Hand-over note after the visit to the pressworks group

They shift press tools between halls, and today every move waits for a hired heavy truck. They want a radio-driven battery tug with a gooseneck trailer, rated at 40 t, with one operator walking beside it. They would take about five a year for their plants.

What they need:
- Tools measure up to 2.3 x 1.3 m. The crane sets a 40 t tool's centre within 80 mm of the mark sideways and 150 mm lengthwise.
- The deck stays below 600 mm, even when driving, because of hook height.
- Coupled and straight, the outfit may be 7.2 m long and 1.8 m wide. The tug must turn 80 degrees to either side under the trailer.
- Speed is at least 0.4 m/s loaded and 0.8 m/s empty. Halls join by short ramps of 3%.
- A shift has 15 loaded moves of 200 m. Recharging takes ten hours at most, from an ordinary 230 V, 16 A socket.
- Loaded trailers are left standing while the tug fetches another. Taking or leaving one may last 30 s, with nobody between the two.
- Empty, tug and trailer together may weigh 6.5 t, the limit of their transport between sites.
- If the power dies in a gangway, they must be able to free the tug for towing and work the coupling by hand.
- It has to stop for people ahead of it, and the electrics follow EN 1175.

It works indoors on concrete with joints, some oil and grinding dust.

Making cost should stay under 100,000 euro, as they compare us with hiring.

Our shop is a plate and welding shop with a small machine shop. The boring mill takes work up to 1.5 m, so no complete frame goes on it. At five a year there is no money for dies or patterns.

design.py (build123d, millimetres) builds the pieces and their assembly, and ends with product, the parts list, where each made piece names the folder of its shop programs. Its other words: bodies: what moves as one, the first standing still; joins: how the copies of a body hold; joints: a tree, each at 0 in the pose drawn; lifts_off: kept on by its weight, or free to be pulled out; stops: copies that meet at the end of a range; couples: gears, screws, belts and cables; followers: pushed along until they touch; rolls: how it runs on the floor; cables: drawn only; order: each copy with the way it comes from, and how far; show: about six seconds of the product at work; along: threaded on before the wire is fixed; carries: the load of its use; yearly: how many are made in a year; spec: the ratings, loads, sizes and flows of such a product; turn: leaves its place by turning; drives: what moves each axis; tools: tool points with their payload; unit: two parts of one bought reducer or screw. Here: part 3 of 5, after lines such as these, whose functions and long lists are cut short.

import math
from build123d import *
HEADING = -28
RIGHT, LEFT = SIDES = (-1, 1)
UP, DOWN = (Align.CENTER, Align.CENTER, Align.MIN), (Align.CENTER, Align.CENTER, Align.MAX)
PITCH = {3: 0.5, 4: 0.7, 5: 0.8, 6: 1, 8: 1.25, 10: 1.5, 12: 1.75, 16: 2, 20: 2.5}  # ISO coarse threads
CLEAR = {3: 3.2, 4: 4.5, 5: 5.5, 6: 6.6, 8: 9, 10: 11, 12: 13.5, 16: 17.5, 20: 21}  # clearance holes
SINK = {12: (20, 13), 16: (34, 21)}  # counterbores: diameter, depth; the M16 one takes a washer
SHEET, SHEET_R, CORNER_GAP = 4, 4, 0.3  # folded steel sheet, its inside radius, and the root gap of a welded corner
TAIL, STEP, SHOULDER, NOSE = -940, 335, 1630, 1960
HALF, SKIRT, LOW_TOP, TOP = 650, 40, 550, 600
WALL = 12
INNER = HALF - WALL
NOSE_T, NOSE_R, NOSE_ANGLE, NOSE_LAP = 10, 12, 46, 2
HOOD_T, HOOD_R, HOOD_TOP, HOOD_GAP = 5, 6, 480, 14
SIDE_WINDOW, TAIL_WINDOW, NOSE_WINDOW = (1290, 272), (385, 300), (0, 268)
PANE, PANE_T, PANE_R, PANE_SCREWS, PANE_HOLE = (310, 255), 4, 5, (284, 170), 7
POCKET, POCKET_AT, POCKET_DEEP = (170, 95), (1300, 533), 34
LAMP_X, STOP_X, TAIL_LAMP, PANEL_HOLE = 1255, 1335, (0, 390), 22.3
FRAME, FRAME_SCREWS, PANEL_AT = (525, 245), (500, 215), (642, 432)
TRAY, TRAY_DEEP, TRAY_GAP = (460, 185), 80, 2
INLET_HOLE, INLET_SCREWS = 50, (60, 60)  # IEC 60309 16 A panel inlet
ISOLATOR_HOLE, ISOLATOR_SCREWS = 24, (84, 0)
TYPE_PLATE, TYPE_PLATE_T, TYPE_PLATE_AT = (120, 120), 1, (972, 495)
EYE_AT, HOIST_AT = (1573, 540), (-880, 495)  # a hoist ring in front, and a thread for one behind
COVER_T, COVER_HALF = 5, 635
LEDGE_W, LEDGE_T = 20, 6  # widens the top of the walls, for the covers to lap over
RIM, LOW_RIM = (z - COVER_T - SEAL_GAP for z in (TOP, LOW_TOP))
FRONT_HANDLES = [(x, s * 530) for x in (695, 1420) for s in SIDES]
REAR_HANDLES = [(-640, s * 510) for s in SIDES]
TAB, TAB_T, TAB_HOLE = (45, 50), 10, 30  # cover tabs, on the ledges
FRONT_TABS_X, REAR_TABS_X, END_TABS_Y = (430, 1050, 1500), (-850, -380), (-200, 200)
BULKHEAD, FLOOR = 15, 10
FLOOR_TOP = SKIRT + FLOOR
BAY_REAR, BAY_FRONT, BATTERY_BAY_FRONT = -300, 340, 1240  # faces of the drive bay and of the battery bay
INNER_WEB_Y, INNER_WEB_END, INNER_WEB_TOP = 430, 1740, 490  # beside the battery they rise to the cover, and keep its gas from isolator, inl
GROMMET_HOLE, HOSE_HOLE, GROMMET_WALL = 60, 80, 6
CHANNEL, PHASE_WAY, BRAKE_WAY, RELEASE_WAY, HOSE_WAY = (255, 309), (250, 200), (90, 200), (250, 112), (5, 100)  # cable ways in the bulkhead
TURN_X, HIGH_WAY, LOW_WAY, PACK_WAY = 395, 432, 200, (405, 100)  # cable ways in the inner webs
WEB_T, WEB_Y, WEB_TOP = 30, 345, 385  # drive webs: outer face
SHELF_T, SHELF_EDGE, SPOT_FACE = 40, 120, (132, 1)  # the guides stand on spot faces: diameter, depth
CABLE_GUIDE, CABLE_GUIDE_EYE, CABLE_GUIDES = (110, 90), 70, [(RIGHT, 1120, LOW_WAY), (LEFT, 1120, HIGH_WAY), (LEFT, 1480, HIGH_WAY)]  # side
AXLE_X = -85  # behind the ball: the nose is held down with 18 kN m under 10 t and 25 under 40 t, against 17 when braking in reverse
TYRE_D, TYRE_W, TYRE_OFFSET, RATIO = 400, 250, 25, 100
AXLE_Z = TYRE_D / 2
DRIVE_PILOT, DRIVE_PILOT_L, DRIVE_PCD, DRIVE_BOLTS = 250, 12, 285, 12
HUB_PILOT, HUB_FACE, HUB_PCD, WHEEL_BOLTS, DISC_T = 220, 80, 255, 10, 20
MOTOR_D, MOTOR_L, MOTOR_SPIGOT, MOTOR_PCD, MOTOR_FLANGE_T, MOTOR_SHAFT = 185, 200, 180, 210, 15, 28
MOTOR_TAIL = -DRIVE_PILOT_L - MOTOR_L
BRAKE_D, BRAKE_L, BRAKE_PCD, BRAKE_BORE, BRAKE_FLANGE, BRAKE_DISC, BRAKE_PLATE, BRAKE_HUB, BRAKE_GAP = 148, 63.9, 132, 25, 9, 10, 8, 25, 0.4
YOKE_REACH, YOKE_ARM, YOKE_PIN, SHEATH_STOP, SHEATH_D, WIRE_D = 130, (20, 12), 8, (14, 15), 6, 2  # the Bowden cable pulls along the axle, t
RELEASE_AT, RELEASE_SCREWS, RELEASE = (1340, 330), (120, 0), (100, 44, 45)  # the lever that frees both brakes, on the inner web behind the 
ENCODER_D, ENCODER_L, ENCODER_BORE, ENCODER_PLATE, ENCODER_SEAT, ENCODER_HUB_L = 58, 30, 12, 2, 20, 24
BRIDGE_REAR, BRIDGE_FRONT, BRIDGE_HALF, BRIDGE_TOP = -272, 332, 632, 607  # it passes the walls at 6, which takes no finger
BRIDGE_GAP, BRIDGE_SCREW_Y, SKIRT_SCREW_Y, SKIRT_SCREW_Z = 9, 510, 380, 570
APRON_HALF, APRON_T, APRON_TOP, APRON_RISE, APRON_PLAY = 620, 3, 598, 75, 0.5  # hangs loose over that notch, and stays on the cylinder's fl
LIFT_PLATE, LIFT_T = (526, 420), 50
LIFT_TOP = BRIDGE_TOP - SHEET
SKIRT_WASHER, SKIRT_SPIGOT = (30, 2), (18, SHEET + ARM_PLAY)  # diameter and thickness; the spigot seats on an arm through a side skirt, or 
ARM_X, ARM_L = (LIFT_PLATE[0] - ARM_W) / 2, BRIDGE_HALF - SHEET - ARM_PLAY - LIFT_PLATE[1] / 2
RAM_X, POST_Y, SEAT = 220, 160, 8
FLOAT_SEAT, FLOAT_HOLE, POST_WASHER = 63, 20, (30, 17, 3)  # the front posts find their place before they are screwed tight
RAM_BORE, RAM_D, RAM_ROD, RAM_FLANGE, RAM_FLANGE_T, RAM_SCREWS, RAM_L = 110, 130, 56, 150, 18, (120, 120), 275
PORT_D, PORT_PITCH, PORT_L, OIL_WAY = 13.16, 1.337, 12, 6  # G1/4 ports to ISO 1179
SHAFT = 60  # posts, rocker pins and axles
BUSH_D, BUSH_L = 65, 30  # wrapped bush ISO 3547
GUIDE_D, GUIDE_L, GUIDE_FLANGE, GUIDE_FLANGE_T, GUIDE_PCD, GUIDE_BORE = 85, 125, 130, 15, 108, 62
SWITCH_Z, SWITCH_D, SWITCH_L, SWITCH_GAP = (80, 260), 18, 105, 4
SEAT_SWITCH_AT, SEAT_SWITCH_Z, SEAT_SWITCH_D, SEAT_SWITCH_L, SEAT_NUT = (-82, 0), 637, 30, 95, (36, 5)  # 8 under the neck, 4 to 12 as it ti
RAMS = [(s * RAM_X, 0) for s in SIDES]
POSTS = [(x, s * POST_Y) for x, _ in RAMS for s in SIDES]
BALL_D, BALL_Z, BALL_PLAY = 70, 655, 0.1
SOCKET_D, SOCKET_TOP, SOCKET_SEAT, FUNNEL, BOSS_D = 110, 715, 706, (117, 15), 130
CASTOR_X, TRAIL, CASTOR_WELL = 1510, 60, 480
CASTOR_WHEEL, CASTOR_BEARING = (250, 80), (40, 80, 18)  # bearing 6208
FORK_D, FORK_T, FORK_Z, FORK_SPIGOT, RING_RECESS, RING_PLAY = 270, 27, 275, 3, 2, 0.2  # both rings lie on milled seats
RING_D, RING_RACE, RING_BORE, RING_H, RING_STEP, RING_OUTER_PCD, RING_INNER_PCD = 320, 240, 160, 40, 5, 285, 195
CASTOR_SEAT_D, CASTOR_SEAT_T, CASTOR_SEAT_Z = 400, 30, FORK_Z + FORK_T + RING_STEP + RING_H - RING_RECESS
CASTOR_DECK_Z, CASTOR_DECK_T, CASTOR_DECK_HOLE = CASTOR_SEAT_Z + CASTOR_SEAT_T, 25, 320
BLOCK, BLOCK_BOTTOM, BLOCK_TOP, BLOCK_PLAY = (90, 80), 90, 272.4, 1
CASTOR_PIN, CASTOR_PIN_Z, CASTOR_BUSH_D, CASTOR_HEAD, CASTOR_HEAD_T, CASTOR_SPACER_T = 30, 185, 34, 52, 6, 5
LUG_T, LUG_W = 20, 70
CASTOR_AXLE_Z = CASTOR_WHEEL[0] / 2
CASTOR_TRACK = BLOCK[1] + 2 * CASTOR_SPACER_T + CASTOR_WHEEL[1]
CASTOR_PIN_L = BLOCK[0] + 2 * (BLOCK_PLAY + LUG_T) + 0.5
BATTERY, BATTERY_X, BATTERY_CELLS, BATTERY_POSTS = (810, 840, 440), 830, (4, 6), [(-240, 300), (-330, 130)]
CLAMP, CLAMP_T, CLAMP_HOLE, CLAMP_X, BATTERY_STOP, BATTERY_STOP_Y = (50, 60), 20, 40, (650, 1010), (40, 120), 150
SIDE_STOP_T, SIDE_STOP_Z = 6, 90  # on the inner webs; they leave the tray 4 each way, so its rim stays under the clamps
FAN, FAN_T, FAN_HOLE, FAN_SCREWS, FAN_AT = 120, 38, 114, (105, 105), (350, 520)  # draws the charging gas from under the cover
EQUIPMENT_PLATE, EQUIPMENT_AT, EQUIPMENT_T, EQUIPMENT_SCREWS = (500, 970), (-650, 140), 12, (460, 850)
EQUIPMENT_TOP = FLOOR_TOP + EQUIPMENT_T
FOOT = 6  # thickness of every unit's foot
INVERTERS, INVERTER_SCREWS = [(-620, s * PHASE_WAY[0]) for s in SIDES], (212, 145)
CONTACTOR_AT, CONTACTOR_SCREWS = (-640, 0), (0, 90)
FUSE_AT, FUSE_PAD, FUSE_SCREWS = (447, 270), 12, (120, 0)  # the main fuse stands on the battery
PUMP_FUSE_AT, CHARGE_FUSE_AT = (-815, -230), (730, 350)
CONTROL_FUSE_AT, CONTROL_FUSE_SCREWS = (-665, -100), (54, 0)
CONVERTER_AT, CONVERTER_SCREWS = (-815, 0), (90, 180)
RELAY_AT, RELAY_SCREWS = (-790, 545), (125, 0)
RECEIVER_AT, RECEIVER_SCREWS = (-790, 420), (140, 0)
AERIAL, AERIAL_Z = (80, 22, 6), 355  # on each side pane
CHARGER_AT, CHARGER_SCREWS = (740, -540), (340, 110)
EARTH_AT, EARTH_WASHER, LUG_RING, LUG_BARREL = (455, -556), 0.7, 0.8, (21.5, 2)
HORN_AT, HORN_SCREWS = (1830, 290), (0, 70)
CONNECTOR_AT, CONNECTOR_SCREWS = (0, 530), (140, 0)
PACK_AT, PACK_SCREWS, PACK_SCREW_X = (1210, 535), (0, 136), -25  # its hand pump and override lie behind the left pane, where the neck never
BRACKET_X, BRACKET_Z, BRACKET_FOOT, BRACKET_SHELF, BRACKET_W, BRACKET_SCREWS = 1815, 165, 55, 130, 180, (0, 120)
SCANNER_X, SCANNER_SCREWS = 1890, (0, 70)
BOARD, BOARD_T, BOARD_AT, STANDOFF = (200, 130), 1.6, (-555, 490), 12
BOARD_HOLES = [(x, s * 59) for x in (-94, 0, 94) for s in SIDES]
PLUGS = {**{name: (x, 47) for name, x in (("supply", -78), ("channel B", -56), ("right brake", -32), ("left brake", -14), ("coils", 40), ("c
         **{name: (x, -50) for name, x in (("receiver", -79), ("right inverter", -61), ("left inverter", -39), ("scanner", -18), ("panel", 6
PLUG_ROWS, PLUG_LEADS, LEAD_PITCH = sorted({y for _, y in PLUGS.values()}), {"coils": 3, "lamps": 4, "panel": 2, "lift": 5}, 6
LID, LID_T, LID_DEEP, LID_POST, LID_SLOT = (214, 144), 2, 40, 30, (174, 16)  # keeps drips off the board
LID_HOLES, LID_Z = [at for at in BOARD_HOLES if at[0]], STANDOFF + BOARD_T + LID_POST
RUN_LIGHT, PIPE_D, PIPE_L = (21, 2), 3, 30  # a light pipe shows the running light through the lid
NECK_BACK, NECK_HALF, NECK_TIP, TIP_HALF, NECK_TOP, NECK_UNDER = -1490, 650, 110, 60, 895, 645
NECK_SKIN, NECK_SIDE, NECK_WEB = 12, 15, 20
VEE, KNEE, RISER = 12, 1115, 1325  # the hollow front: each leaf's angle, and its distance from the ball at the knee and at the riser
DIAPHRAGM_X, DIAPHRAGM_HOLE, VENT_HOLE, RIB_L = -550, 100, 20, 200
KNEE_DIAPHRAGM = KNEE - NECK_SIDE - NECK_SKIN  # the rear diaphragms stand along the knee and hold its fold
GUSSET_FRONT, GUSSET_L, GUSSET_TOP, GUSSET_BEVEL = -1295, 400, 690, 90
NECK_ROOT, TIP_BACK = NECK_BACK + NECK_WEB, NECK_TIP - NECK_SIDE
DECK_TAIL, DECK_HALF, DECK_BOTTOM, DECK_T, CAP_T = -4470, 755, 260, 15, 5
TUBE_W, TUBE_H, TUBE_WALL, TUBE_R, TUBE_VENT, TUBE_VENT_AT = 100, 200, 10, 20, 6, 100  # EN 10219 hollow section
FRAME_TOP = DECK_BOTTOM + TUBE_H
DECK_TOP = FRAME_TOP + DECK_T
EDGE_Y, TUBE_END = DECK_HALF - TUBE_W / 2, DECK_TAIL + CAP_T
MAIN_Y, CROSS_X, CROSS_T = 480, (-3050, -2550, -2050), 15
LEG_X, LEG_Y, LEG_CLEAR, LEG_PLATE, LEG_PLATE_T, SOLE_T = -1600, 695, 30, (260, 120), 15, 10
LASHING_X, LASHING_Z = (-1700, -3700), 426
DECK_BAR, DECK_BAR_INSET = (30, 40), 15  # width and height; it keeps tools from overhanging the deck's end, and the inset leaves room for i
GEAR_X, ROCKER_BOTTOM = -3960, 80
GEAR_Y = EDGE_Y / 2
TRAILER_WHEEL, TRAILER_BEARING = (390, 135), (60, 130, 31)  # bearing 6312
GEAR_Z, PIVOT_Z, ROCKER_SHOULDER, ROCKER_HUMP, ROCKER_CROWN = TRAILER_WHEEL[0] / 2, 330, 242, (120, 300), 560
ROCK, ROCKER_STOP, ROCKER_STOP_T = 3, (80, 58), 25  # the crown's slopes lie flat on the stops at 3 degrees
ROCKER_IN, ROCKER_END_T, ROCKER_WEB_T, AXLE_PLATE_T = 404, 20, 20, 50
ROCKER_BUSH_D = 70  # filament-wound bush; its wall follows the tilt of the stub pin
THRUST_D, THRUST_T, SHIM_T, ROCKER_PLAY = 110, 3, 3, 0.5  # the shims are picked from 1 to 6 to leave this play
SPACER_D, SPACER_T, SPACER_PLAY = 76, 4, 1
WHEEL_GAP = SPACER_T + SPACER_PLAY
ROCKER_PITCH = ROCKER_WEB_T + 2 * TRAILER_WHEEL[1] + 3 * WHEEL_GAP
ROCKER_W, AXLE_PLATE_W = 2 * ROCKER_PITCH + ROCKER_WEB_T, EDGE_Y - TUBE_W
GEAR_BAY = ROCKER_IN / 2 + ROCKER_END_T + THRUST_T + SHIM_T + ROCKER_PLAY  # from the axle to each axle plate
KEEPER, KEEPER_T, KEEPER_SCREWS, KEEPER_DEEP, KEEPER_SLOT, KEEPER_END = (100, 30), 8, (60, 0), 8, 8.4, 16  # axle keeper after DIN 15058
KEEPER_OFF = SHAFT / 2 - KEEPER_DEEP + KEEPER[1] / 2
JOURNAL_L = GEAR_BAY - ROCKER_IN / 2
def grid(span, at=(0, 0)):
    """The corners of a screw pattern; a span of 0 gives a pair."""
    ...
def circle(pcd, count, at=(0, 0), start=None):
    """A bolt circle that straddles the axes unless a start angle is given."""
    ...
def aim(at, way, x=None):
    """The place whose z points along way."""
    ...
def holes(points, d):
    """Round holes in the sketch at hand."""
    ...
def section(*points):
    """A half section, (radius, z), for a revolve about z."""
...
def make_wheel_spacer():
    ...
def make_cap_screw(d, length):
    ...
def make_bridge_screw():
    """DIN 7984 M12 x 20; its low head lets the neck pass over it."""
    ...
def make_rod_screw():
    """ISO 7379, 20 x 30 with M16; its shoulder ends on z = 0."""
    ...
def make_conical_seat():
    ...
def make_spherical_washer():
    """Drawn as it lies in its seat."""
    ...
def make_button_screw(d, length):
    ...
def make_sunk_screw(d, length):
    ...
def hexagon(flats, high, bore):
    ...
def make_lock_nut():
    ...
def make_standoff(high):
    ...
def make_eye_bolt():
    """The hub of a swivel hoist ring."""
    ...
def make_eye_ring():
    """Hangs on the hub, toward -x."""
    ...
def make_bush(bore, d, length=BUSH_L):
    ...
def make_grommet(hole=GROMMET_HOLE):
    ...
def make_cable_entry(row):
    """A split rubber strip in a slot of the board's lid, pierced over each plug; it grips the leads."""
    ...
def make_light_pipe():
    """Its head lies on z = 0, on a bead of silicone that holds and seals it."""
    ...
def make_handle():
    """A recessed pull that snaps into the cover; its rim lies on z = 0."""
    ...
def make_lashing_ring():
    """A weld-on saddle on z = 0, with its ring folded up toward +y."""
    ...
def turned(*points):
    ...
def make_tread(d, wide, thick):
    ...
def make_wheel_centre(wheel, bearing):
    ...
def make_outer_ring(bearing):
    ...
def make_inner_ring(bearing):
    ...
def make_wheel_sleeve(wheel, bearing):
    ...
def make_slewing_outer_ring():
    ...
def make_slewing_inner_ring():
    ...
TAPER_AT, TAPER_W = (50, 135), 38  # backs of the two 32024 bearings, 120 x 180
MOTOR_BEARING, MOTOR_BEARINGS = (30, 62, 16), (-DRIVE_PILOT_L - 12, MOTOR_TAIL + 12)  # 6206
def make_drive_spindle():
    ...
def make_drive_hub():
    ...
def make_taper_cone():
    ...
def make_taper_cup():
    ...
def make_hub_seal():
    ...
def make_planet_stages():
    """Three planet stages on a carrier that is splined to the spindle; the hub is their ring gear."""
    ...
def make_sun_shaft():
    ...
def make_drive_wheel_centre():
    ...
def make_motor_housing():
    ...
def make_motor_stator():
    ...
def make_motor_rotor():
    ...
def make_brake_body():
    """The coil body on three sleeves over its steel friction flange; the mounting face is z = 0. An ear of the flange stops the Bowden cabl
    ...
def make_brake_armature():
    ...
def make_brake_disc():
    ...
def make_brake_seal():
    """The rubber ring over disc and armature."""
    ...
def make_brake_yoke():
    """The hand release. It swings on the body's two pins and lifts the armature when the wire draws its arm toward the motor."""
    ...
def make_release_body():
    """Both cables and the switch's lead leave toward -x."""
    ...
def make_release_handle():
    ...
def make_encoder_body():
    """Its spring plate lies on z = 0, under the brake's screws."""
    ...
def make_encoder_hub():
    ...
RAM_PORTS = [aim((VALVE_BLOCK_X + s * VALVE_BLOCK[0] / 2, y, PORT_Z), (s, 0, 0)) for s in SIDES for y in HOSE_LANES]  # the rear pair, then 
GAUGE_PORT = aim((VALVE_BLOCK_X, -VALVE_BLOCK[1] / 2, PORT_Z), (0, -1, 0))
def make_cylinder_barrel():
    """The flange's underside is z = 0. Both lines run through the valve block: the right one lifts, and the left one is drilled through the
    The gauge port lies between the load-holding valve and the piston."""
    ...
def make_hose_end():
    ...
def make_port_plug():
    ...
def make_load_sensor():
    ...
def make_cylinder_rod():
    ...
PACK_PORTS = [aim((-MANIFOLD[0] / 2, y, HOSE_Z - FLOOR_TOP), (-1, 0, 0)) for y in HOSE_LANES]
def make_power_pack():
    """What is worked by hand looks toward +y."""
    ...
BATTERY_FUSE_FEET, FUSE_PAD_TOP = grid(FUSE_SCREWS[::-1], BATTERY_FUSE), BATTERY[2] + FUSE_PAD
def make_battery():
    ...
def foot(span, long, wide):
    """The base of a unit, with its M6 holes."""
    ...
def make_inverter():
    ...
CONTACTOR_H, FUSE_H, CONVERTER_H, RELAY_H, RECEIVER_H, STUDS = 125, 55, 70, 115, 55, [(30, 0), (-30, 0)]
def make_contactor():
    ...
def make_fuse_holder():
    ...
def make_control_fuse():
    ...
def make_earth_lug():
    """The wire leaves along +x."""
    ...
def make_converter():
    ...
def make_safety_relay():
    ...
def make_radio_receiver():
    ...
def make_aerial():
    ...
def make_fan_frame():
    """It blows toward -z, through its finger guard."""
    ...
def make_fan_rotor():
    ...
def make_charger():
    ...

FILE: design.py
def make_horn():
    with BuildPart() as unit:
        add(foot(HORN_SCREWS, 30, 90))
        Box(20, 30, 60, align=UP)
        with Locations(aim((10, 0, 85), (1, 0, 0))):
            Cone(20, 26, 45)
        with Locations((0, 0, 60)):
            Box(20, 20, 15, align=UP)
    return unit.part


CONNECTOR_L, CONNECTOR_PINS, CONNECTOR_H = 110, 15, 23


def make_battery_connector():
    with BuildPart() as unit:
        add(foot(CONNECTOR_SCREWS, 160, 70))
        Box(CONNECTOR_L, 70, 2 * CONNECTOR_H - 4, align=UP)
        chamfer(unit.edges().group_by(Axis.Z)[-1], 4)
    return unit.part


SCANNER = (106, 102, 152)


def make_scanner():
    long, wide, high = SCANNER
    with BuildPart() as unit:
        with BuildSketch():
            RectangleRounded(long, wide, 14)
        extrude(amount=85)
        revolve(section((0, 85), (36, 85), (47, high - 12), (47, high), (0, high)))
        with Locations(grid(SCANNER_SCREWS)):
            Cylinder(3, 15, align=UP, mode=Mode.SUBTRACT)
    return unit.part


def make_proximity_switch(d, length):
    """Its sensing face is z = 0, and its M12 plug at the far end."""
    return turned((0, 0), (d / 2, 0), (d / 2, -length), (6, -length), (6, -length - 10), (0, -length - 10))


# ---- Bought: panel parts. The panel's front is z = 0.
OPERATOR_DEEP, INLET_DEEP, ISOLATOR_DEEP, ISOLATOR_STUD = 47, 45, 104, (12, 84, 45)


def make_operator_body(collar, d=29.5):
    r = d / 2
    return turned((0, collar), (r - 1.2, collar), (r, collar - 1.2), (r, 0), (11, 0), (11, -28), (10, -28), (10, -OPERATOR_DEEP), (0, -OPERATOR_DEEP))


def make_lamp_lens():
    with BuildPart() as lens:
        with Locations((0, 0, 3)):
            Cylinder(13.5, 9, align=UP)
        fillet(lens.edges().group_by(Axis.Z)[-1], 3.6)
    return lens.part


def make_mushroom(d, low, top):
    with BuildPart() as head:
        with Locations((0, 0, top)):
            Cylinder(d / 2, 19, align=DOWN)
            fillet(head.edges().group_by(Axis.Z)[-1], 9)
            Cylinder(9, top - low, align=DOWN)
    return head.part


def make_key():
    with BuildPart() as key:
        with Locations((0, 0, 9)):
            Cylinder(9.5, 3, align=UP)
            Box(2.5, 8, 14, align=UP)
        with Locations((0, 0, 30)):
            Cylinder(12, 2.5, rotation=(0, 90, 0))
    return key.part


def make_inlet():
    with BuildPart() as inlet:
        with BuildSketch():
            RectangleRounded(78, 78, 8)
            holes(grid(INLET_SCREWS), CLEAR[5])
        extrude(amount=6)
        revolve(section((0, 10), (23, 10), (23, 48), (28, 48), (28, 0), (INLET_HOLE / 2 - 1, 0), (INLET_HOLE / 2 - 1, -INLET_DEEP), (0, -INLET_DEEP)))
        with Locations([(x, y, 10) for x, y in circle(17.5, 3, start=-90)]):
            Cylinder(2.5, 34, align=UP)
    return inlet.part


def make_isolator_body():
    """Lies behind the panel, with its two studs toward -x."""
    pitch, deep, out = ISOLATOR_STUD
    with BuildPart() as body:
        with BuildSketch(Plane.XY.offset(-SHEET)):
            RectangleRounded(ISOLATOR_SCREWS[0] + 18, 66, 8)
            holes(grid(ISOLATOR_SCREWS), CLEAR[5])
        extrude(amount=-8)
        with Locations((0, 0, -SHEET)):
            Box(64, 66, ISOLATOR_DEEP - SHEET, align=DOWN)
            Cylinder(ISOLATOR_HOLE / 2 - 1, SHEET + 10, align=UP)
        Cylinder(9, 10, align=UP, mode=Mode.SUBTRACT)  # takes the knob's stem
        with Locations([aim((0, s * pitch, -deep), (-1, 0, 0)) for s in SIDES]):
            Cylinder(8, out, align=UP)
    return body.part


# ---- Places
TUG = Rot(0, 0, HEADING)
X, Y, Z = Vector(1, 0, 0), Vector(0, 1, 0), Vector(0, 0, 1)


def lengthwise(y, t, x=0, z=0):
    """For a plate of thickness t drawn in x and z, with its middle at y."""
    return aim((x, y + t / 2, z), -Y, X)


def crosswise(x, y=0, z=0):
    """For a plate drawn in y and z, with its rear face at x."""
    return aim((x, y, z), X, Y)


def outward(s, x, y, z):
    """On side s at a distance y from the middle; z points outward."""
    return aim((x, s * y, z), Y * s, X)


def each(places, points, z=0, flip=False):
    """A pattern of points on each of several places."""
    return [place * Pos(x, y, z) * Rot(180 * flip, 0, 0) for place in places for x, y in points]


def mirrored(s, origin, along, up, t):
    """For a plate on side s, given as on the left, where it grows from origin by t along x cross y, or backward if t is negative."""
    start = origin + along.cross(up).normalized() * (min(t, 0) if s == LEFT else max(t, 0))
    start, along, up = (Vector(v.X, s * v.Y, v.Z) for v in (start, along, up))
    return aim(start, along.cross(up), along)


def stack(places, *heights):
    return [place * Pos(0, 0, z) for place in places for z in heights]


def bearings_of(wheels, wheel, bearing):
    return stack(wheels, *[s * (wheel[1] - bearing[2]) / 2 for s in SIDES])


ON_FLOOR, ON_PLATE, ON_SHELF = TUG * Pos(0, 0, FLOOR_TOP), TUG * Pos(0, 0, EQUIPMENT_TOP), TUG * Pos(0, 0, WEB_TOP)
ON_RIGHT_WALL = TUG * outward(RIGHT, 0, HALF, 0)
REAR_BULKHEAD, MIDDLE_BULKHEAD = TUG * crosswise(BAY_REAR - BULKHEAD), TUG * crosswise(BAY_FRONT)
INNER_WEBS = [TUG * lengthwise(s * (INNER_WEB_Y + BULKHEAD / 2), BULKHEAD) for s in SIDES]
CABLE_EYES = [TUG * aim((x, s * (INNER_WEB_Y + BULKHEAD + CABLE_GUIDE_EYE), z), X, Y * s) for s, x, z in CABLE_GUIDES]
TABS = [TUG * Pos(x, y, top - COVER_T - TAB_T) * Rot(0, 0, 180 * (x > 0) if y in END_TABS_Y else -math.copysign(90, y)) * Pos(-TAB_HOLE, 0)
        for screws, top in ((FRONT_COVER_SCREWS, TOP), (REAR_COVER_SCREWS, LOW_TOP)) for x, y in screws]
PANES = [*[TUG * outward(s, SIDE_WINDOW[0], HALF, SIDE_WINDOW[1]) for s in SIDES], TUG * aim((TAIL, *TAIL_WINDOW), -X, Y)]
POCKET_FACE, PANEL_FACE = INNER - POCKET_DEEP, HALF - TRAY_DEEP

POCKETS = [TUG * outward(s, POCKET_AT[0], POCKET_FACE, POCKET_AT[1]) for s in SIDES]
PANEL = TUG * outward(RIGHT, PANEL_AT[0], PANEL_FACE, PANEL_AT[1])
INLET, RESET, KEY, ISOLATOR = each([PANEL], [at for at, _ in TRAY_HOLES])
LAMPS, STOPS = each(POCKETS, POCKET_HOLES[:1]), each(POCKETS, POCKET_HOLES[1:])
REAR_LAMP = TUG * aim((TAIL + WALL, *TAIL_LAMP), -X, Y)
EYES = [TUG * aim((EYE_AT[0], s * HALF, EYE_AT[1]), Y * s, Z) for s in SIDES]
DRIVES = [TUG * outward(s, AXLE_X, WEB_Y, AXLE_Z) for s in SIDES]
TAPERS = [place * at for place in DRIVES for at in (Pos(0, 0, TAPER_AT[0]), Pos(0, 0, TAPER_AT[1]) * Rot(180, 0, 0))]
BRAKES = each(DRIVES, [(0, 0)], MOTOR_TAIL, flip=True)
ENCODERS = stack(BRAKES, BRAKE_L)
SHELVES = [TUG * Pos(s * RAM_X, 0, WEB_TOP - SHELF_T) * Rot(0, 0, 90 - 90 * s) for s in SIDES]
CYLINDERS, GUIDES = each([ON_SHELF], RAMS), each([ON_SHELF], POSTS, -SPOT_FACE[1])
PACK = ON_FLOOR * Pos(*PACK_AT)
HOSE_ENDS = [*[PACK * port for port in PACK_PORTS], *[CYLINDERS[0] * port for port in RAM_PORTS[2:]], *[CYLINDERS[1] * port for port in RAM_PORTS]]
POST_WASHERS, ROD_ENDS = each([TUG], POSTS, LIFT_TOP - SINK[16][1]), each([TUG], RAMS, ROD_TOP)
SEAT_SWITCH = TUG * Pos(*SEAT_SWITCH_AT)
RELEASE_LEVER = TUG * outward(LEFT, RELEASE_AT[0], INNER_WEB_Y + BULKHEAD, RELEASE_AT[1])
ARMS = [TUG * Pos(end * ARM_X, s * LIFT_PLATE[1] / 2, LIFT_TOP) * Rot(0, 0, 90 - 90 * s) for s in SIDES for end in SIDES]
SKIRT_PADS = [TUG * aim((-LIFT_PLATE[0] / 2, s * SKIRT_SCREW_Y, SKIRT_SCREW_Z), -X, Y) for s in SIDES]
SKIRT_SCREWS = [*[TUG * outward(s, end * ARM_X, BRIDGE_HALF, SKIRT_SCREW_Z) for s in SIDES for end in SIDES], *stack(SKIRT_PADS, SKIRT_PAD_T + SHEET + SKIRT_SPIGOT[1])]
APRON_X = BRIDGE_REAR - (SKIRT_SPIGOT[1] + APRON_T) / 2
SWITCH_X = -RAM_X - SHAFT / 2 - SWITCH_GAP
LIFT_SWITCHES = [TUG * crosswise(SWITCH_X, y, z) for y, z in SWITCHES]
SLEWING = TUG * Pos(CASTOR_X, 0, FORK_Z + FORK_T)
CASTOR_AXLE_X = CASTOR_X - TRAIL
CASTOR_AXLE, CASTOR_PIVOT = TUG * outward(LEFT, CASTOR_AXLE_X, 0, CASTOR_AXLE_Z), TUG * crosswise(CASTOR_AXLE_X, 0, CASTOR_PIN_Z)
CASTOR_WHEELS = stack([CASTOR_AXLE], *[s * CASTOR_TRACK / 2 for s in SIDES])
CASTOR_END, LUG_END = (CASTOR_TRACK + CASTOR_WHEEL[1]) / 2, BLOCK[0] / 2 + BLOCK_PLAY + LUG_T
END_WASHERS = [*each([CASTOR_AXLE], [(0, 0)], -CASTOR_END, flip=True), *each([CASTOR_PIVOT], [(0, 0)], LUG_END - CASTOR_PIN_L, flip=True)]
CLAMPS = [TUG * aim((x, s * INNER_WEB_Y, z), -Y * s, X * s) for s in SIDES for x, z in CLAMP_SCREWS]
MAIN_FUSE = ON_FLOOR * Pos(*FUSE_AT, FUSE_PAD_TOP) * Rot(0, 0, 90)
CHARGE_FUSE = INNER_WEBS[0] * Pos(*CHARGE_FUSE_AT, BULKHEAD)
ON_FAN = MIDDLE_BULKHEAD * Pos(*FAN_AT, BULKHEAD)
UNIT_SCREWS = [*each([ON_PLATE], UNIT_FEET, FOOT), *each([ON_FLOOR], FRONT_FLOOR_SCREWS[:-2], FOOT), *each([MIDDLE_BULKHEAD], grid(CONNECTOR_SCREWS, CONNECTOR_AT), BULKHEAD + FOOT),
               *each([MAIN_FUSE, CHARGE_FUSE], grid(FUSE_SCREWS), FOOT), *each([RELEASE_LEVER], grid(RELEASE_SCREWS), FOOT)]
ON_BOARD = ON_PLATE * Pos(*BOARD_AT)
ROCKERS = [Pos(GEAR_X, s * GEAR_Y) for s in SIDES]
PIVOTS = [place * crosswise(0, 0, PIVOT_Z) for place in ROCKERS]
AXLES = [Pos(GEAR_X, s * GEAR_Y, GEAR_Z) * aim((0, 0, 0), -Y * s, X * s) for s in SIDES]  # z points to the keel
WHEEL_AT = [s * (ROCKER_WEB_T / 2 + WHEEL_GAP + TRAILER_WHEEL[1] / 2 + k * (TRAILER_WHEEL[1] + WHEEL_GAP)) for s, k in ((-1, 1), (-1, 0), (1, 0), (1, 1))]
SPACER_AT = [s * (ROCKER_WEB_T / 2 + WHEEL_GAP / 2 + k * (TRAILER_WHEEL[1] + WHEEL_GAP)) - SPACER_T / 2 for s in SIDES for k in range(3)]
TRAILER_WHEELS = stack(AXLES, *WHEEL_AT)
KEEPERS = each(AXLES, [(0, -KEEPER_OFF)], ROCKER_W / 2)
PINS = [place * Rot(0, 90 - 90 * s, 0) * Pos(0, 0, GEAR_BAY) for place in PIVOTS for s in SIDES]  # on the inner face of each axle plate; z points into the plate
ROCKER_STOPS = each(stack(PIVOTS, -GEAR_BAY, GEAR_BAY - ROCKER_STOP_T), grid((AXLE_PLATE_W - ROCKER_STOP[0], 0), (0, STOP_Z + ROCKER_STOP[1] / 2 - PIVOT_Z)))


def copies(piece, places):
    return [place * piece for place in places]


if __name__ == "__main__":
    assembly = Compound(children=[
        # Tug frame
        REAR_BULKHEAD * make_rear_bulkhead(),  # Rear bulkhead-1
        MIDDLE_BULKHEAD * make_middle_bulkhead(),  # Middle bulkhead-1
        TUG * crosswise(BATTERY_BAY_FRONT) * make_front_bulkhead(),  # Front bulkhead-1
        *copies(make_drive_web(), [TUG * lengthwise(s * (WEB_Y - WEB_T / 2), WEB_T, AXLE_X, AXLE_Z) for s in SIDES]),  # Drive web
        SHELVES[0] * make_rear_shelf(),  # Rear shelf-1
        SHELVES[1] * make_front_shelf(),  # Front shelf-1
        TUG * Pos(0, 0, SKIRT) * make_rear_floor(),  # Rear floor-1
        TUG * Pos(0, 0, SKIRT) * make_front_floor(),  # Front floor-1
        *copies(make_inner_web(), INNER_WEBS),  # Inner web
        TUG * Pos(CASTOR_X, 0, CASTOR_DECK_Z) * make_castor_deck(),  # Castor deck-1
        TUG * Pos(CASTOR_X, 0, CASTOR_SEAT_Z) * make_castor_seat(),  # Castor seat-1
        *copies(make_battery_stop(), each([ON_FLOOR], grid((0, 2 * BATTERY_STOP_Y), (BATTERY_X - (BATTERY[0] + BATTERY_STOP[0]) / 2 - 2, 0)))),  # Battery stop
        *copies(make_side_stop(), [TUG * aim((x, s * INNER_WEB_Y, SIDE_STOP_Z), -Y * s, Z) for s in SIDES for x in CLAMP_X]),  # Side stop
        TUG * lengthwise(WALL / 2 - HALF, WALL) * make_right_wall(),  # Right wall-1
        TUG * lengthwise(HALF - WALL / 2, WALL) * make_left_wall(),  # Left wall-1
        TUG * crosswise(TAIL) * make_tail_wall(),  # Tail wall-1
        TUG * make_nose_wall(),  # Nose wall-1
        *copies(make_stop_pocket(), stack(POCKETS, -SHEET)),  # Stop pocket
        TUG * Pos(0, 0, RIM - LEDGE_T) * make_front_ledge(),  # Front ledge-1
        TUG * Pos(0, 0, LOW_RIM - LEDGE_T) * make_rear_ledge(),  # Rear ledge-1
        *copies(make_cover_tab(), TABS),  # Cover tab
        *copies(make_cable_guide(), CABLE_EYES),  # Cable guide
        TUG * crosswise(TAIL + WALL, *TAIL_LAMP) * make_lamp_plate(),  # Lamp plate-1
        *copies(make_hoist_boss(), [TUG * outward(s, HOIST_AT[0], INNER, HOIST_AT[1]) for s in SIDES]),  # Hoist boss
        *copies(make_grommet(), [*each([REAR_BULKHEAD], REAR_WAYS), *each([MIDDLE_BULKHEAD], MIDDLE_WAYS), *each(INNER_WEBS, WEB_WAYS), INNER_WEBS[1] * Pos(*PACK_WAY), *CABLE_EYES]),  # Grommet
        MIDDLE_BULKHEAD * Pos(*HOSE_WAY) * make_grommet(HOSE_HOLE),  # Hose grommet-1
        # Skin
        TUG * make_nose_hood(),  # Nose hood-1
        *copies(make_button_screw(8, 16), [TUG * place for place in hood_screws(NOSE_T + HOOD_T)]),  # Hood screw
        TUG * Pos(0, 0, TOP - COVER_T) * make_front_cover(),  # Front cover-1
        TUG * Pos(0, 0, LOW_TOP - COVER_T) * make_rear_cover(),  # Rear cover-1
        TUG * Pos(0, 0, RIM) * make_front_seal(),  # Front seal-1
        TUG * Pos(0, 0, LOW_RIM) * make_rear_seal(),  # Rear seal-1
        *copies(make_handle(), [*each([TUG], FRONT_HANDLES, TOP), *each([TUG], REAR_HANDLES, LOW_TOP)]),  # Handle
        *copies(make_sunk_screw(6, 16), [*each([TUG], FRONT_COVER_SCREWS, TOP), *each([TUG], REAR_COVER_SCREWS, LOW_TOP)]),  # Cover screw
        *copies(make_pane(), PANES),  # Pane
        *copies(ring(18, 6.4, 1.6), each(PANES, grid(PANE_SCREWS), PANE_T)),  # Pane washer
        *copies(make_button_screw(6, 16), each(PANES, grid(PANE_SCREWS), PANE_T + 1.6)),  # Pane screw
        ON_RIGHT_WALL * Pos(*TYPE_PLATE_AT) * make_type_plate(),  # Type plate-1
        *copies(make_eye_bolt(), EYES),  # Eye bolt
        *copies(make_eye_ring(), EYES),  # Eye ring
        *copies(hexagon(30, 18, 20), stack(EYES, -WALL - 18)),  # Eye nut
        # Controls
        ON_RIGHT_WALL * Pos(*PANEL_AT) * make_panel_frame(),  # Panel frame-1
        PANEL * Pos(0, 0, -SHEET) * make_panel_tray(),  # Panel tray-1
        *copies(make_button_screw(6, 16), each([ON_RIGHT_WALL], PANEL_SCREWS, SHEET)),  # Panel screw
        INLET * make_inlet(),  # Mains inlet-1
        ISOLATOR * make_isolator_body(),  # Isolator body-1
        ISOLATOR * make_mushroom(66, 0, 42),  # Isolator knob-1
        *copies(make_button_screw(5, 20), [*each([PANEL], INLET_FEET, 6), *each([PANEL], ISOLATOR_FEET)]),  # Fitting screw
        *copies(make_lock_nut(), [*each([PANEL], INLET_FEET, -SHEET, flip=True), *each([PANEL], ISOLATOR_FEET, -SHEET - 8, flip=True)]),  # Fitting nut
        RESET * make_operator_body(3),  # Reset body-1
        RESET * make_lamp_lens(),  # Reset cap-1
        KEY * make_operator_body(9),  # Key switch body-1
        KEY * make_key(),  # Key-1
        *copies(make_operator_body(11, 56), STOPS),  # Stop button body
        *copies(make_mushroom(40, 11, 39), STOPS),  # Stop button head
        *copies(make_operator_body(3), LAMPS),  # Side lamp body
        *copies(make_lamp_lens(), LAMPS),  # Side lamp lens
        REAR_LAMP * make_operator_body(3),  # Tail lamp body-1
        REAR_LAMP * make_lamp_lens(),  # Tail lamp lens-1
        *copies(ring(29, 22, 6), stack([RESET, KEY, STOPS[0], LAMPS[0], STOPS[1], LAMPS[1], REAR_LAMP], -SHEET - 6)),  # Fixing ring
        # Traction
        *copies(make_drive_spindle(), DRIVES),  # Drive spindle
        *copies(make_drive_hub(), DRIVES),  # Drive hub
        *copies(make_taper_cone(), TAPERS),  # Taper bearing cone
        *copies(make_taper_cup(), TAPERS),  # Taper bearing cup
        *copies(make_hub_seal(), DRIVES),  # Hub seal
        *copies(make_planet_stages(), DRIVES),  # Planet stages
        *copies(make_sun_shaft(), DRIVES),  # Sun shaft
        *copies(make_cap_screw(16, 50), each(DRIVES, DRIVE_HOLES, -WEB_T, flip=True)),  # Drive bolt
        *copies(make_drive_wheel_centre(), DRIVES),  # Drive wheel centre
        *copies(make_tread(TYRE_D, TYRE_W, 35), stack(DRIVES, TYRE_OFFSET + TYRE_W / 2)),  # Drive tyre
        *copies(make_cap_screw(16, 40), each(DRIVES, circle(HUB_PCD, WHEEL_BOLTS), HUB_FACE + DISC_T)),  # Wheel bolt
        *copies(make_motor_housing(), DRIVES),  # Motor housing
        *copies(make_motor_stator(), DRIVES),  # Motor stator
        *copies(make_motor_rotor(), DRIVES),  # Motor rotor
        *copies(make_outer_ring(MOTOR_BEARING), stack(DRIVES, *MOTOR_BEARINGS)),  # Motor bearing outer ring
        *copies(make_inner_ring(MOTOR_BEARING), stack(DRIVES, *MOTOR_BEARINGS)),  # Motor bearing inner ring
        *copies(make_cap_screw(12, 35), each(DRIVES, circle(MOTOR_PCD, 4), -DRIVE_PILOT_L - MOTOR_FLANGE_T, flip=True)),  # Motor bolt
        *copies(make_brake_body(), BRAKES),  # Brake body
        *copies(make_brake_armature(), BRAKES),  # Brake armature
        *copies(make_brake_disc(), BRAKES),  # Brake disc
        *copies(make_brake_seal(), BRAKES),  # Brake seal
        *copies(make_brake_yoke(), BRAKES),  # Brake yoke
        *copies(make_encoder_body(), ENCODERS),  # Encoder body
        *copies(make_encoder_hub(), ENCODERS),  # Encoder hub
        *copies(make_cap_screw(5, 12), stack(ENCODERS, ENCODER_HUB_L)),  # Encoder screw
        *copies(make_cap_screw(6, 80), each(ENCODERS, circle(BRAKE_PCD, 3, start=0), ENCODER_PLATE)),  # Brake screw
        RELEASE_LEVER * make_release_body(),  # Release body-1
        RELEASE_LEVER * make_release_handle(),  # Release handle-1
        # Lift
        *copies(make_cylinder_barrel(), CYLINDERS),  # Cylinder barrel
        *copies(make_cylinder_rod(), CYLINDERS),  # Cylinder rod
        *copies(make_cap_screw(12, 35), each(CYLINDERS, grid(RAM_SCREWS), RAM_FLANGE_T - SINK[12][1])),  # Cylinder screw
        *copies(make_hose_end(), HOSE_ENDS),  # Hose end
        *copies(make_port_plug(), [CYLINDERS[0] * port for port in RAM_PORTS[:2]]),  # Port plug
        *copies(make_load_sensor(), [place * GAUGE_PORT for place in CYLINDERS]),  # Load sensor
        *copies(make_conical_seat(), ROD_ENDS),  # Conical seat
        *copies(make_spherical_washer(), ROD_ENDS),  # Spherical washer
        *copies(make_rod_screw(), ROD_ENDS),  # Rod screw
        *copies(make_guide_housing(), GUIDES),  # Guide housing
        *copies(make_bush(SHAFT, BUSH_D), stack(GUIDES, GUIDE_FLANGE_T - BUSH_L, GUIDE_FLANGE_T - GUIDE_L)),  # Bush
        *copies(make_cap_screw(10, 30), each(GUIDES, circle(GUIDE_PCD, 4), GUIDE_FLANGE_T)),  # Guide screw
        TUG * Pos(0, 0, LIFT_TOP - LIFT_T) * make_lift_plate(),  # Lift plate-1
        *copies(make_guide_post(), each([TUG], POSTS, POST_TOP)),  # Guide post
        *copies(ring(*POST_WASHER), POST_WASHERS),  # Post washer
        *copies(make_cap_screw(16, 50), stack(POST_WASHERS, POST_WASHER[2])),  # Post screw
        TUG * Pos(0, 0, BALL_Z) * make_coupling_ball(),  # Coupling ball-1
        TUG * Pos(0, 0, LIFT_TOP - LIFT_T) * Rot(180, 0, 0) * make_cap_screw(16, 40),  # Coupling screw-1
        *copies(make_bridge_arm(), ARMS),  # Bridge arm
        *copies(make_skirt_pad(), SKIRT_PADS),  # Skirt pad
        SEAT_SWITCH * Pos(0, 0, SEAT_SWITCH_Z) * make_proximity_switch(SEAT_SWITCH_D, SEAT_SWITCH_L),  # Seat switch-1
        *copies(hexagon(*SEAT_NUT, SEAT_SWITCH_D), stack([SEAT_SWITCH], LIFT_TOP, LIFT_TOP - LIFT_T - SEAT_NUT[1])),  # Seat nut
        TUG * Pos(0, 0, BRIDGE_TOP) * Rot(180, 0, 0) * make_bridge_cover(),  # Bridge cover-1
        *copies(make_bridge_screw(), each([TUG], BRIDGE_SCREWS, BRIDGE_TOP)),  # Bridge screw
        TUG * crosswise(APRON_X, 0, SKIRT_SCREW_Z) * make_rear_apron(),  # Rear apron-1
        *copies(make_skirt_washer(), SKIRT_SCREWS),  # Skirt washer
        *copies(make_sunk_screw(8, 25), stack(SKIRT_SCREWS, SKIRT_WASHER[1])),  # Skirt screw
        *copies(make_proximity_switch(SWITCH_D, SWITCH_L), LIFT_SWITCHES),  # Lift switch
        *copies(hexagon(24, 4, SWITCH_D), stack(LIFT_SWITCHES, BAY_REAR - SWITCH_X, BAY_REAR - BULKHEAD - 4 - SWITCH_X)),  # Switch nut
        PACK * make_power_pack(),  # Power pack-1
        *copies(make_cap_screw(10, 20), each([ON_FLOOR], PACK_FEET, 10)),  # Pack screw
        # Nose castor
        SLEWING * make_slewing_outer_ring(),  # Slewing outer ring-1
        SLEWING * make_slewing_inner_ring(),  # Slewing inner ring-1
        *copies(make_cap_screw(12, 50), each([SLEWING], circle(RING_OUTER_PCD, 8), RING_STEP + RING_H - RING_RECESS + CASTOR_SEAT_T)),  # Ring screw
        *copies(make_cap_screw(10, 60), each([SLEWING], circle(RING_INNER_PCD, 6), RING_H)),  # Fork screw
        SLEWING * Pos(0, 0, -FORK_T) * make_fork_plate(),  # Fork plate-1
        *copies(make_fork_lug(), stack([CASTOR_PIVOT], -LUG_END, LUG_END - LUG_T)),  # Fork lug
        TUG * Pos(CASTOR_AXLE_X, 0, CASTOR_AXLE_Z) * make_castor_block(),  # Castor block-1
        *copies(make_bush(CASTOR_PIN, CASTOR_BUSH_D), stack([CASTOR_PIVOT], -BLOCK[0] / 2, BLOCK[0] / 2 - BUSH_L)),  # Castor bush
        CASTOR_PIVOT * Pos(0, 0, LUG_END) * make_castor_pin(),  # Castor pin-1
        CASTOR_AXLE * Pos(0, 0, CASTOR_END) * make_castor_axle(),  # Castor axle-1
        *copies(make_castor_spacer(), stack([CASTOR_AXLE], -BLOCK[1] / 2 - CASTOR_SPACER_T, BLOCK[1] / 2)),  # Castor spacer
        *copies(make_end_washer(), END_WASHERS),  # End washer
        *copies(make_cap_screw(12, 25), stack(END_WASHERS, CASTOR_HEAD_T)),  # End screw
        *copies(make_tread(*CASTOR_WHEEL, 25), CASTOR_WHEELS),  # Castor tyre
        *copies(make_wheel_centre(CASTOR_WHEEL, CASTOR_BEARING), CASTOR_WHEELS),  # Castor wheel centre
        *copies(make_outer_ring(CASTOR_BEARING), bearings_of(CASTOR_WHEELS, CASTOR_WHEEL, CASTOR_BEARING)),  # Castor bearing outer ring
        *copies(make_inner_ring(CASTOR_BEARING), bearings_of(CASTOR_WHEELS, CASTOR_WHEEL, CASTOR_BEARING)),  # Castor bearing inner ring
        *copies(make_wheel_sleeve(CASTOR_WHEEL, CASTOR_BEARING), CASTOR_WHEELS),  # Castor wheel sleeve
        # Electrics
        ON_FLOOR * Pos(BATTERY_X, 0) * make_battery(),  # Battery-1
        *copies(make_battery_clamp(), CLAMPS),  # Battery clamp
        *copies(make_cap_screw(8, 35), stack(CLAMPS, CLAMP_T)),  # Clamp screw
        MIDDLE_BULKHEAD * Pos(*CONNECTOR_AT, BULKHEAD) * make_battery_connector(),  # Battery connector-1
        ON_FLOOR * make_equipment_plate(),  # Equipment plate-1
        *copies(make_cap_screw(8, 20), each([ON_PLATE], grid(EQUIPMENT_SCREWS, EQUIPMENT_AT))),  # Plate screw
        *copies(make_inverter(), each([ON_PLATE], INVERTERS)),  # Inverter
        ON_PLATE * Pos(*CONTACTOR_AT) * make_contactor(),  # Main contactor-1
        MAIN_FUSE * make_fuse_holder(),  # Main fuse-1
        CHARGE_FUSE * make_fuse_holder(),  # Charge fuse-1
        ON_PLATE * Pos(*PUMP_FUSE_AT) * make_fuse_holder(),  # Pump fuse-1
        ON_PLATE * Pos(*CONTROL_FUSE_AT) * make_control_fuse(),  # Control fuse-1
        ON_PLATE * Pos(*CONVERTER_AT) * make_converter(),  # Converter-1
        ON_PLATE * Pos(*RELAY_AT) * make_safety_relay(),  # Safety relay-1
        ON_PLATE * Pos(*RECEIVER_AT) * make_radio_receiver(),  # Radio receiver-1
        *copies(make_aerial(), [TUG * aim((SIDE_WINDOW[0], s * HALF, AERIAL_Z), -Y * s, X) for s in SIDES]),  # Aerial
        ON_FLOOR * Pos(*CHARGER_AT) * make_charger(),  # Charger-1
        ON_FAN * make_fan_frame(),  # Fan frame-1
        ON_FAN * make_fan_rotor(),  # Fan rotor-1

        *copies(make_cap_screw(4, 50), each([ON_FAN], grid(FAN_SCREWS), FAN_T)),  # Fan screw
        ON_FLOOR * Pos(*HORN_AT) * make_horn(),  # Horn-1
        ON_FLOOR * Pos(*EARTH_AT) * ring(11, 6.4, EARTH_WASHER),  # Earth washer-1
        ON_FLOOR * Pos(*EARTH_AT, EARTH_WASHER) * make_earth_lug(),  # Earth lug-1
        ON_FLOOR * Pos(*EARTH_AT, EARTH_WASHER + LUG_RING) * make_cap_screw(6, 10),  # Earth screw-1
        *copies(make_cap_screw(6, 16), UNIT_SCREWS),  # Unit screw
        ON_FLOOR * Pos(BRACKET_X, 0) * make_scanner_bracket(),  # Scanner bracket-1
        TUG * Pos(SCANNER_X, 0, BRACKET_Z) * make_scanner(),  # Scanner-1
        *copies(make_cap_screw(6, 12), [*each([ON_FLOOR], BRACKET_FEET, SHEET), *each([TUG], grid(SCANNER_SCREWS, (SCANNER_X, 0)), BRACKET_Z - SHEET, flip=True)]),  # Bracket screw
        *copies(make_standoff(STANDOFF), each([ON_BOARD], BOARD_HOLES)),  # Standoff
        ON_BOARD * Pos(0, 0, STANDOFF) * make_control_board(),  # Control board-1
        *copies(make_standoff(LID_POST), each([ON_BOARD], LID_HOLES, STANDOFF + BOARD_T)),  # Lid standoff
        ON_BOARD * Pos(0, 0, LID_Z + LID_T) * Rot(180, 0, 0) * make_board_lid(),  # Board lid-1
        ON_BOARD * Pos(*RUN_LIGHT, LID_Z + LID_T) * make_light_pipe(),  # Light pipe-1
        ON_BOARD * Pos(0, PLUG_ROWS[0], LID_Z) * make_cable_entry(PLUG_ROWS[0]),  # Signal entry-1
        ON_BOARD * Pos(0, PLUG_ROWS[1], LID_Z) * make_cable_entry(PLUG_ROWS[1]),  # Power entry-1
        *copies(make_button_screw(3, 6), [*each([ON_BOARD], [at for at in BOARD_HOLES if at not in LID_HOLES], STANDOFF + BOARD_T), *each([ON_BOARD], LID_HOLES, LID_Z + LID_T)]),  # Board screw
        # Neck
        Pos(0, 0, NECK_CEILING) * make_neck_top(),  # Neck top-1
        Pos(0, 0, NECK_UNDER) * make_neck_bottom(),  # Neck bottom-1
        *copies(make_neck_side(), [mirrored(s, SIDE_START, SIDE_WAY, Z, -NECK_SIDE) for s in SIDES]),  # Neck side
        crosswise(TIP_BACK, 0, NECK_UNDER) * make_neck_tip(),  # Neck tip-1
        lengthwise(0, NECK_WEB) * make_neck_web(),  # Neck web-1
        *copies(make_front_diaphragm(), [mirrored(s, Vector(DIAPHRAGM_X, NECK_WEB / 2, NECK_FLOOR), Y, Z, -NECK_SKIN) for s in SIDES]),  # Front diaphragm
        *copies(make_rear_diaphragm(), [mirrored(s, leaf_start(KNEE_DIAPHRAGM) + Z * NECK_FLOOR, VEE_U, Z, -NECK_SKIN) for s in SIDES]),  # Rear diaphragm
        crosswise(NECK_BACK) * make_riser_back(),  # Riser back-1
        *copies(make_riser_rib(), [lengthwise(s * MAIN_Y, NECK_WEB, NECK_ROOT, RISER_FLOOR) for s in SIDES]),  # Riser rib
        Pos(0, 0, DECK_BOTTOM) * make_riser_floor(),  # Riser floor-1
        *copies(make_riser_front(), [mirrored(s, leaf_start(RISER) + Z * RISER_FLOOR, VEE_U, Z, -NECK_SIDE) for s in SIDES]),  # Riser front
        *copies(make_knee_plate(), [mirrored(s, apex(RISER) + Z * FRAME_TOP, VEE_U, KNEE_WAY, -NECK_SIDE) for s in SIDES]),  # Knee plate
        *copies(make_gusset(), [mirrored(s, Vector(GUSSET_FRONT, outside(GUSSET_FRONT), DECK_TOP), SIDE_WAY, Z, -NECK_SIDE) for s in SIDES]),  # Gusset
        Pos(0, 0, NECK_UNDER) * Rot(180, 0, 0) * make_socket_boss(),  # Socket boss-1
        Pos(0, 0, BALL_Z) * make_ball_socket(),  # Ball socket-1
        Pos(0, 0, SOCKET_SEAT) * Rot(180, 0, 0) * make_cap_screw(12, 25),  # Socket screw-1
        # Deck
        Pos(0, 0, FRAME_TOP) * make_deck_plate(),  # Deck plate-1
        Pos(TUBE_END + TUBE_R + DECK_BAR_INSET + DECK_BAR[0] / 2, 0, DECK_TOP) * make_deck_bar(),  # Deck bar-1
        *copies(make_edge_tube(), [Pos(TUBE_END, s * EDGE_Y, DECK_BOTTOM + TUBE_H / 2) for s in SIDES]),  # Edge tube
        Pos(TUBE_END + TUBE_W, 0, DECK_BOTTOM + TUBE_H / 2) * make_keel_tube(),  # Keel tube-1
        *copies(make_main_tube(), [Pos(NECK_BACK - MAIN_L, s * MAIN_Y, DECK_BOTTOM + TUBE_H / 2) for s in SIDES]),  # Main tube
        Pos(TUBE_END + TUBE_W / 2, -TAIL_TUBE_L / 2, DECK_BOTTOM + TUBE_H / 2) * Rot(0, 0, 90) * make_tail_tube(),  # Tail tube-1
        *copies(make_tube_cap(), [crosswise(DECK_TAIL, s * EDGE_Y, DECK_BOTTOM + TUBE_H / 2) for s in SIDES]),  # Tube cap
        *copies(make_cross_member(), [crosswise(x, s * MAIN_Y / 2, FRAME_TOP) for s in SIDES for x in CROSS_X]),  # Cross member
        *copies(make_outrigger(), [crosswise(x, s * (MAIN_Y + EDGE_Y) / 2, FRAME_TOP) for s in SIDES for x in CROSS_X]),  # Outrigger
        *copies(make_axle_plate(), stack(PIVOTS, -GEAR_BAY - AXLE_PLATE_T, GEAR_BAY)),  # Axle plate
        *copies(make_rocker_stop(), ROCKER_STOPS),  # Rocker stop
        *copies(make_leg_plate(), [Pos(NECK_BACK - LEG_PLATE[0] / 2, s * LEG_Y, DECK_BOTTOM - LEG_PLATE_T) for s in SIDES]),  # Leg plate
        *copies(make_leg(), [Pos(LEG_X, s * LEG_Y, LEG_CLEAR + SOLE_T) * Rot(0, 0, 180) * Rot(0, -90, 0) for s in SIDES]),  # Leg
        *copies(make_leg_sole(), [Pos(LEG_X, s * LEG_Y, LEG_CLEAR) * Rot(0, 0, 90) for s in SIDES]),  # Leg sole
        *copies(make_lashing_ring(), [aim((x, s * DECK_HALF, LASHING_Z), Y * s, -X * s) for s in SIDES for x in LASHING_X]),  # Lashing ring
        # Running gear
        *copies(make_rocker_end(), stack(PIVOTS, -ROCKER_IN / 2 - ROCKER_END_T, ROCKER_IN / 2)),  # Rocker end
        *copies(make_rocker_web(), stack(AXLES, *[s * ROCKER_PITCH - ROCKER_WEB_T / 2 for s in SIDES])),  # Rocker web
        *copies(make_middle_web(), stack(AXLES, -ROCKER_WEB_T / 2)),  # Middle web
        *copies(make_bush(SHAFT, ROCKER_BUSH_D, ROCKER_END_T), stack(PINS, -JOURNAL_L)),  # Rocker bush
        *copies(make_trailer_axle(), [place * Rot(0, 0, 180) for place in stack(AXLES, ROCKER_W / 2 + KEEPER_END)]),  # Trailer axle
        *copies(make_wheel_spacer(), stack(AXLES, *SPACER_AT)),  # Wheel spacer
        *copies(make_tread(*TRAILER_WHEEL, 25), TRAILER_WHEELS),  # Trailer tyre
        *copies(make_wheel_centre(TRAILER_WHEEL, TRAILER_BEARING), TRAILER_WHEELS),  # Trailer wheel centre
        *copies(make_outer_ring(TRAILER_BEARING), bearings_of(TRAILER_WHEELS, TRAILER_WHEEL, TRAILER_BEARING)),  # Trailer bearing outer ring
        *copies(make_inner_ring(TRAILER_BEARING), bearings_of(TRAILER_WHEELS, TRAILER_WHEEL, TRAILER_BEARING)),  # Trailer bearing inner ring
        *copies(make_wheel_sleeve(TRAILER_WHEEL, TRAILER_BEARING), TRAILER_WHEELS),  # Trailer wheel sleeve
        *copies(make_rocker_pin(), PINS),  # Rocker pin
        *copies(make_cap_screw(12, 35), [place * aim((0, DECK_BOTTOM - PIVOT_Z, AXLE_PLATE_T / 2), -Y) for place in PINS]),  # Pin screw
        *copies(make_rocker_shim(), stack(PINS, -SHIM_T)),  # Rocker shim
        *copies(make_thrust_washer(), stack(PINS, -SHIM_T - THRUST_T)),  # Thrust washer
        *copies(make_keeper(), KEEPERS),  # Keeper
        *copies(make_cap_screw(10, 25), each(KEEPERS, grid(KEEPER_SCREWS), KEEPER_T)),  # Keeper screw
    ])


# ---- Product
ORANGE, DARK, ZINC, STEEL, BLACK = "#e0680f paint", "#2b2e31 paint", "zinc steel", "ground steel", "black plastic"
S355, S235, ALLOY = "structural steel S355", "mild steel S235", "alloy steel 42CrMo4"


def tug(*v):
    """A point or a direction of the tug in the product's frame."""
    return [round(c, 4) for c in Vector(*v).rotate(Axis.Z, HEADING)]


def made(material, finish, *names):
    return {name: {"folder": name.lower().replace(" ", "_"), "material": material, "finish": finish} for name in names}


def unit(title, *parts):
    """The parts of one bought unit: name, material, finish, grams, and its threads."""
    return {name: {"bought": title, "material": material, "finish": finish, "grams": grams, **({"threads": threads} if threads else {})} for name, material, finish, grams, *threads in parts}


def thread(d, start, end, points=((0, 0),), male=False, pitch=None):
    return [{"male": male, "d": d, "pitch": pitch or PITCH[d], "from": [x, y, start], "to": [x, y, end]} for x, y in points]


def oil_threads(places):
    """G1/4 ports."""
    return [{"male": False, "d": PORT_D, "pitch": PORT_PITCH, "from": list(place.position), "to": list((place * Pos(0, 0, -PORT_L)).position)} for place in places]


def operator(title, body, head, finish, collar=BLACK):
    return unit(title, (body, "PA6", collar, 45, *thread(22, -28, -0.5, male=True, pitch=1.5)), (head, "PC", finish, 10))


def wheel_unit(title, name, iron, *grams):
    parts = (("tyre", "polyurethane", "#4a3b2c rubber"), ("wheel centre", iron, DARK), ("bearing outer ring", "bearing steel 100Cr6", STEEL),
             ("bearing inner ring", "bearing steel 100Cr6", STEEL), ("wheel sleeve", S235, ZINC))
    return unit(title, *[(f"{name} {part}", material, finish, g) for (part, material, finish), g in zip(parts, grams)])


def of(name, *numbers):
    return [f"{name}-{k}" for k in numbers or (1,)]


def run(name, count, batch=1):
    """The batch-th run of count copies."""
    return of(name, *range((batch - 1) * count + 1, batch * count + 1))


def turning(name, k):
    return [*of(f"{name} tyre", k), *of(f"{name} wheel centre", k), *run(f"{name} bearing outer ring", 2, k)]


def standing(name, k):
    return [*run(f"{name} bearing inner ring", 2, k), *of(f"{name} wheel sleeve", k)]


def joined(how, *lists):
    """Each list is a copy and those that it is joined to."""
    return [[first, other, how] for first, *others in lists for other in others]


def put(names, way=None, travel=0):
    return {"put": [names] if isinstance(names, str) else names, **({"from": list(way), "travel": travel} if way else {})}


def hinge(name, on, at, axis, limit=None):
    return {"name": name, "type": "hinge", "on": on, "moves": name, "at": list(at), "axis": list(axis), **({"range": [-limit, limit]} if limit else {})}


def cable(d, finish, *corners, bend=None, riding=0):
    """A cable of the tug along straights; its bends have a little over three diameters' radius unless one is given, and the first corners may ride on the bridge."""
    corners = [Vector(*c) for c in corners]
    ways = [(b - a).normalized() for a, b in zip(corners, corners[1:])]
    points = [(corners[0], ways[0])]
    for corner, before, after in zip(corners[1:], ways, ways[1:]):
        lead = max((bend or 3.2 * d) * math.tan(math.radians(before.get_angle(after)) / 2), d)
        points += [(corner - before * lead, before), (corner + after * lead, after)]
    return {"d": d, "finish": finish, "through": [["bridge" if k < 2 * riding - 1 else "tug", tug(*p), tug(*way)] for k, (p, way) in enumerate([*points, (corners[-1], ways[-1])])]}


def terminal(at, high, offset=(0, 0), base=EQUIPMENT_TOP):
    return (at[0] + offset[0], at[1] + offset[1], base + high)


def plug(name, pin=0):
    return terminal(BOARD_AT, STANDOFF + BOARD_T + 10, (PLUGS[name][0] + LEAD_PITCH * pin, PLUGS[name][1]))


def relay(end, pin):
    return terminal(RELAY_AT, RELAY_H, (38 * end, 7 * pin))


def down(end, high):
    """The last two corners of a cable that drops onto a terminal."""
    return (*end[:2], high), end


def loop(d, finish, start, end, high):
    return cable(d, finish, *down(start, high)[::-1], *down(end, high))


def signal(start, y, way, i, j, end, d=6):
    """From the nose or a side panel along a wall, through an inner web and the left channel to the rear bay; i, j is its place in the bundle."""
    x, lane, z, cross = TURN_X + 8 * j, CHANNEL[0] + 8 * i, CHANNEL[1] + 8 * j, way + 8 * i
    return cable(d, GREY, *start(y, cross), (x, y, cross), (x, lane, cross), (x, lane, z), (BAY_REAR - 70, lane, z), *down(end, z))


def behind(x, face, z):
    """The first corners of the cable behind a 22 mm operator."""
    return lambda y, cross: [(x, math.copysign(face - OPERATOR_DEEP, y), z), (x, y, z), (x, y, cross)]


def from_aerial(y, cross):
    return [(SIDE_WINDOW[0], math.copysign(HALF - AERIAL[2], y), AERIAL_Z), (SIDE_WINDOW[0], y, AERIAL_Z), (SIDE_WINDOW[0], y, cross)]


def on_pack(x, y, z):
    return terminal(PACK_AT, z, (x, y), FLOOR_TOP)


def to_pack(finish, start, high, s, end):
    """A lead of the pump's motor: through the right channel, across behind the battery, and through the left inner web; s is its side in the pair."""
    lane, z, low, x, y = 6 * s - CHANNEL[0], CHANNEL[1] - 9, 255 + 6 * s, TURN_X - 6 * s, PACK_AT[1] + 6 * s
    return cable(10, finish, *down(start, high)[::-1], (BAY_REAR - 190, lane, high), (BAY_REAR - 60, lane, z), (x - 6, lane, z), (x - 6, -120, z), (TURN_X + 19, 60, low), (TURN_X + 19, 290, low),
                 (x, 385, LOW_WAY), (x, y, LOW_WAY), (560, y, LOW_WAY), (760, y, end[2] + 40), *down(end, end[2] + 40))


def bowden(s):
    """The sheath from the release lever along the left inner web, across behind the battery, and back into the stop on a brake."""
    (lane, low), x, y, high, ahead = RELEASE_WAY, PACK_WAY[0] - 4 * s, 505 + 4 * s, RELEASE_AT[1] + 12 * s, AXLE_X + YOKE_REACH
    return cable(SHEATH_D, RUBBER, (RELEASE_X, RELEASE_Y, high), (900 - 12 * s, RELEASE_Y, high), (560 - 12 * s, y, low), (x, y, low), (x, s * lane, low), (BAY_FRONT - 45, s * lane, low),
                 (ahead + 100, s * lane, AXLE_Z), (ahead, s * lane, AXLE_Z), (ahead, s * BRAKE_Y, AXLE_Z), bend=60)


def from_nose(x, y0, z, turn):
    return lambda y, cross: [(x, y0, z), (turn, y0, z), (turn, y0, cross), (turn, INNER_WEB_Y, cross), (turn + INNER_WEB_Y - y, y, cross)]


def unit_screws(first, count):
    """Of those that follow the screws of the equipment plate."""
    return of("Unit screw", *range(len(UNIT_FEET) + first, len(UNIT_FEET) + first + count))


def lifted(height):
    """The trailer pitches about its wheels as the lift moves."""
    return {"lift": height, "coupling.tilt": round(math.degrees(height / GEAR_X), 2)}
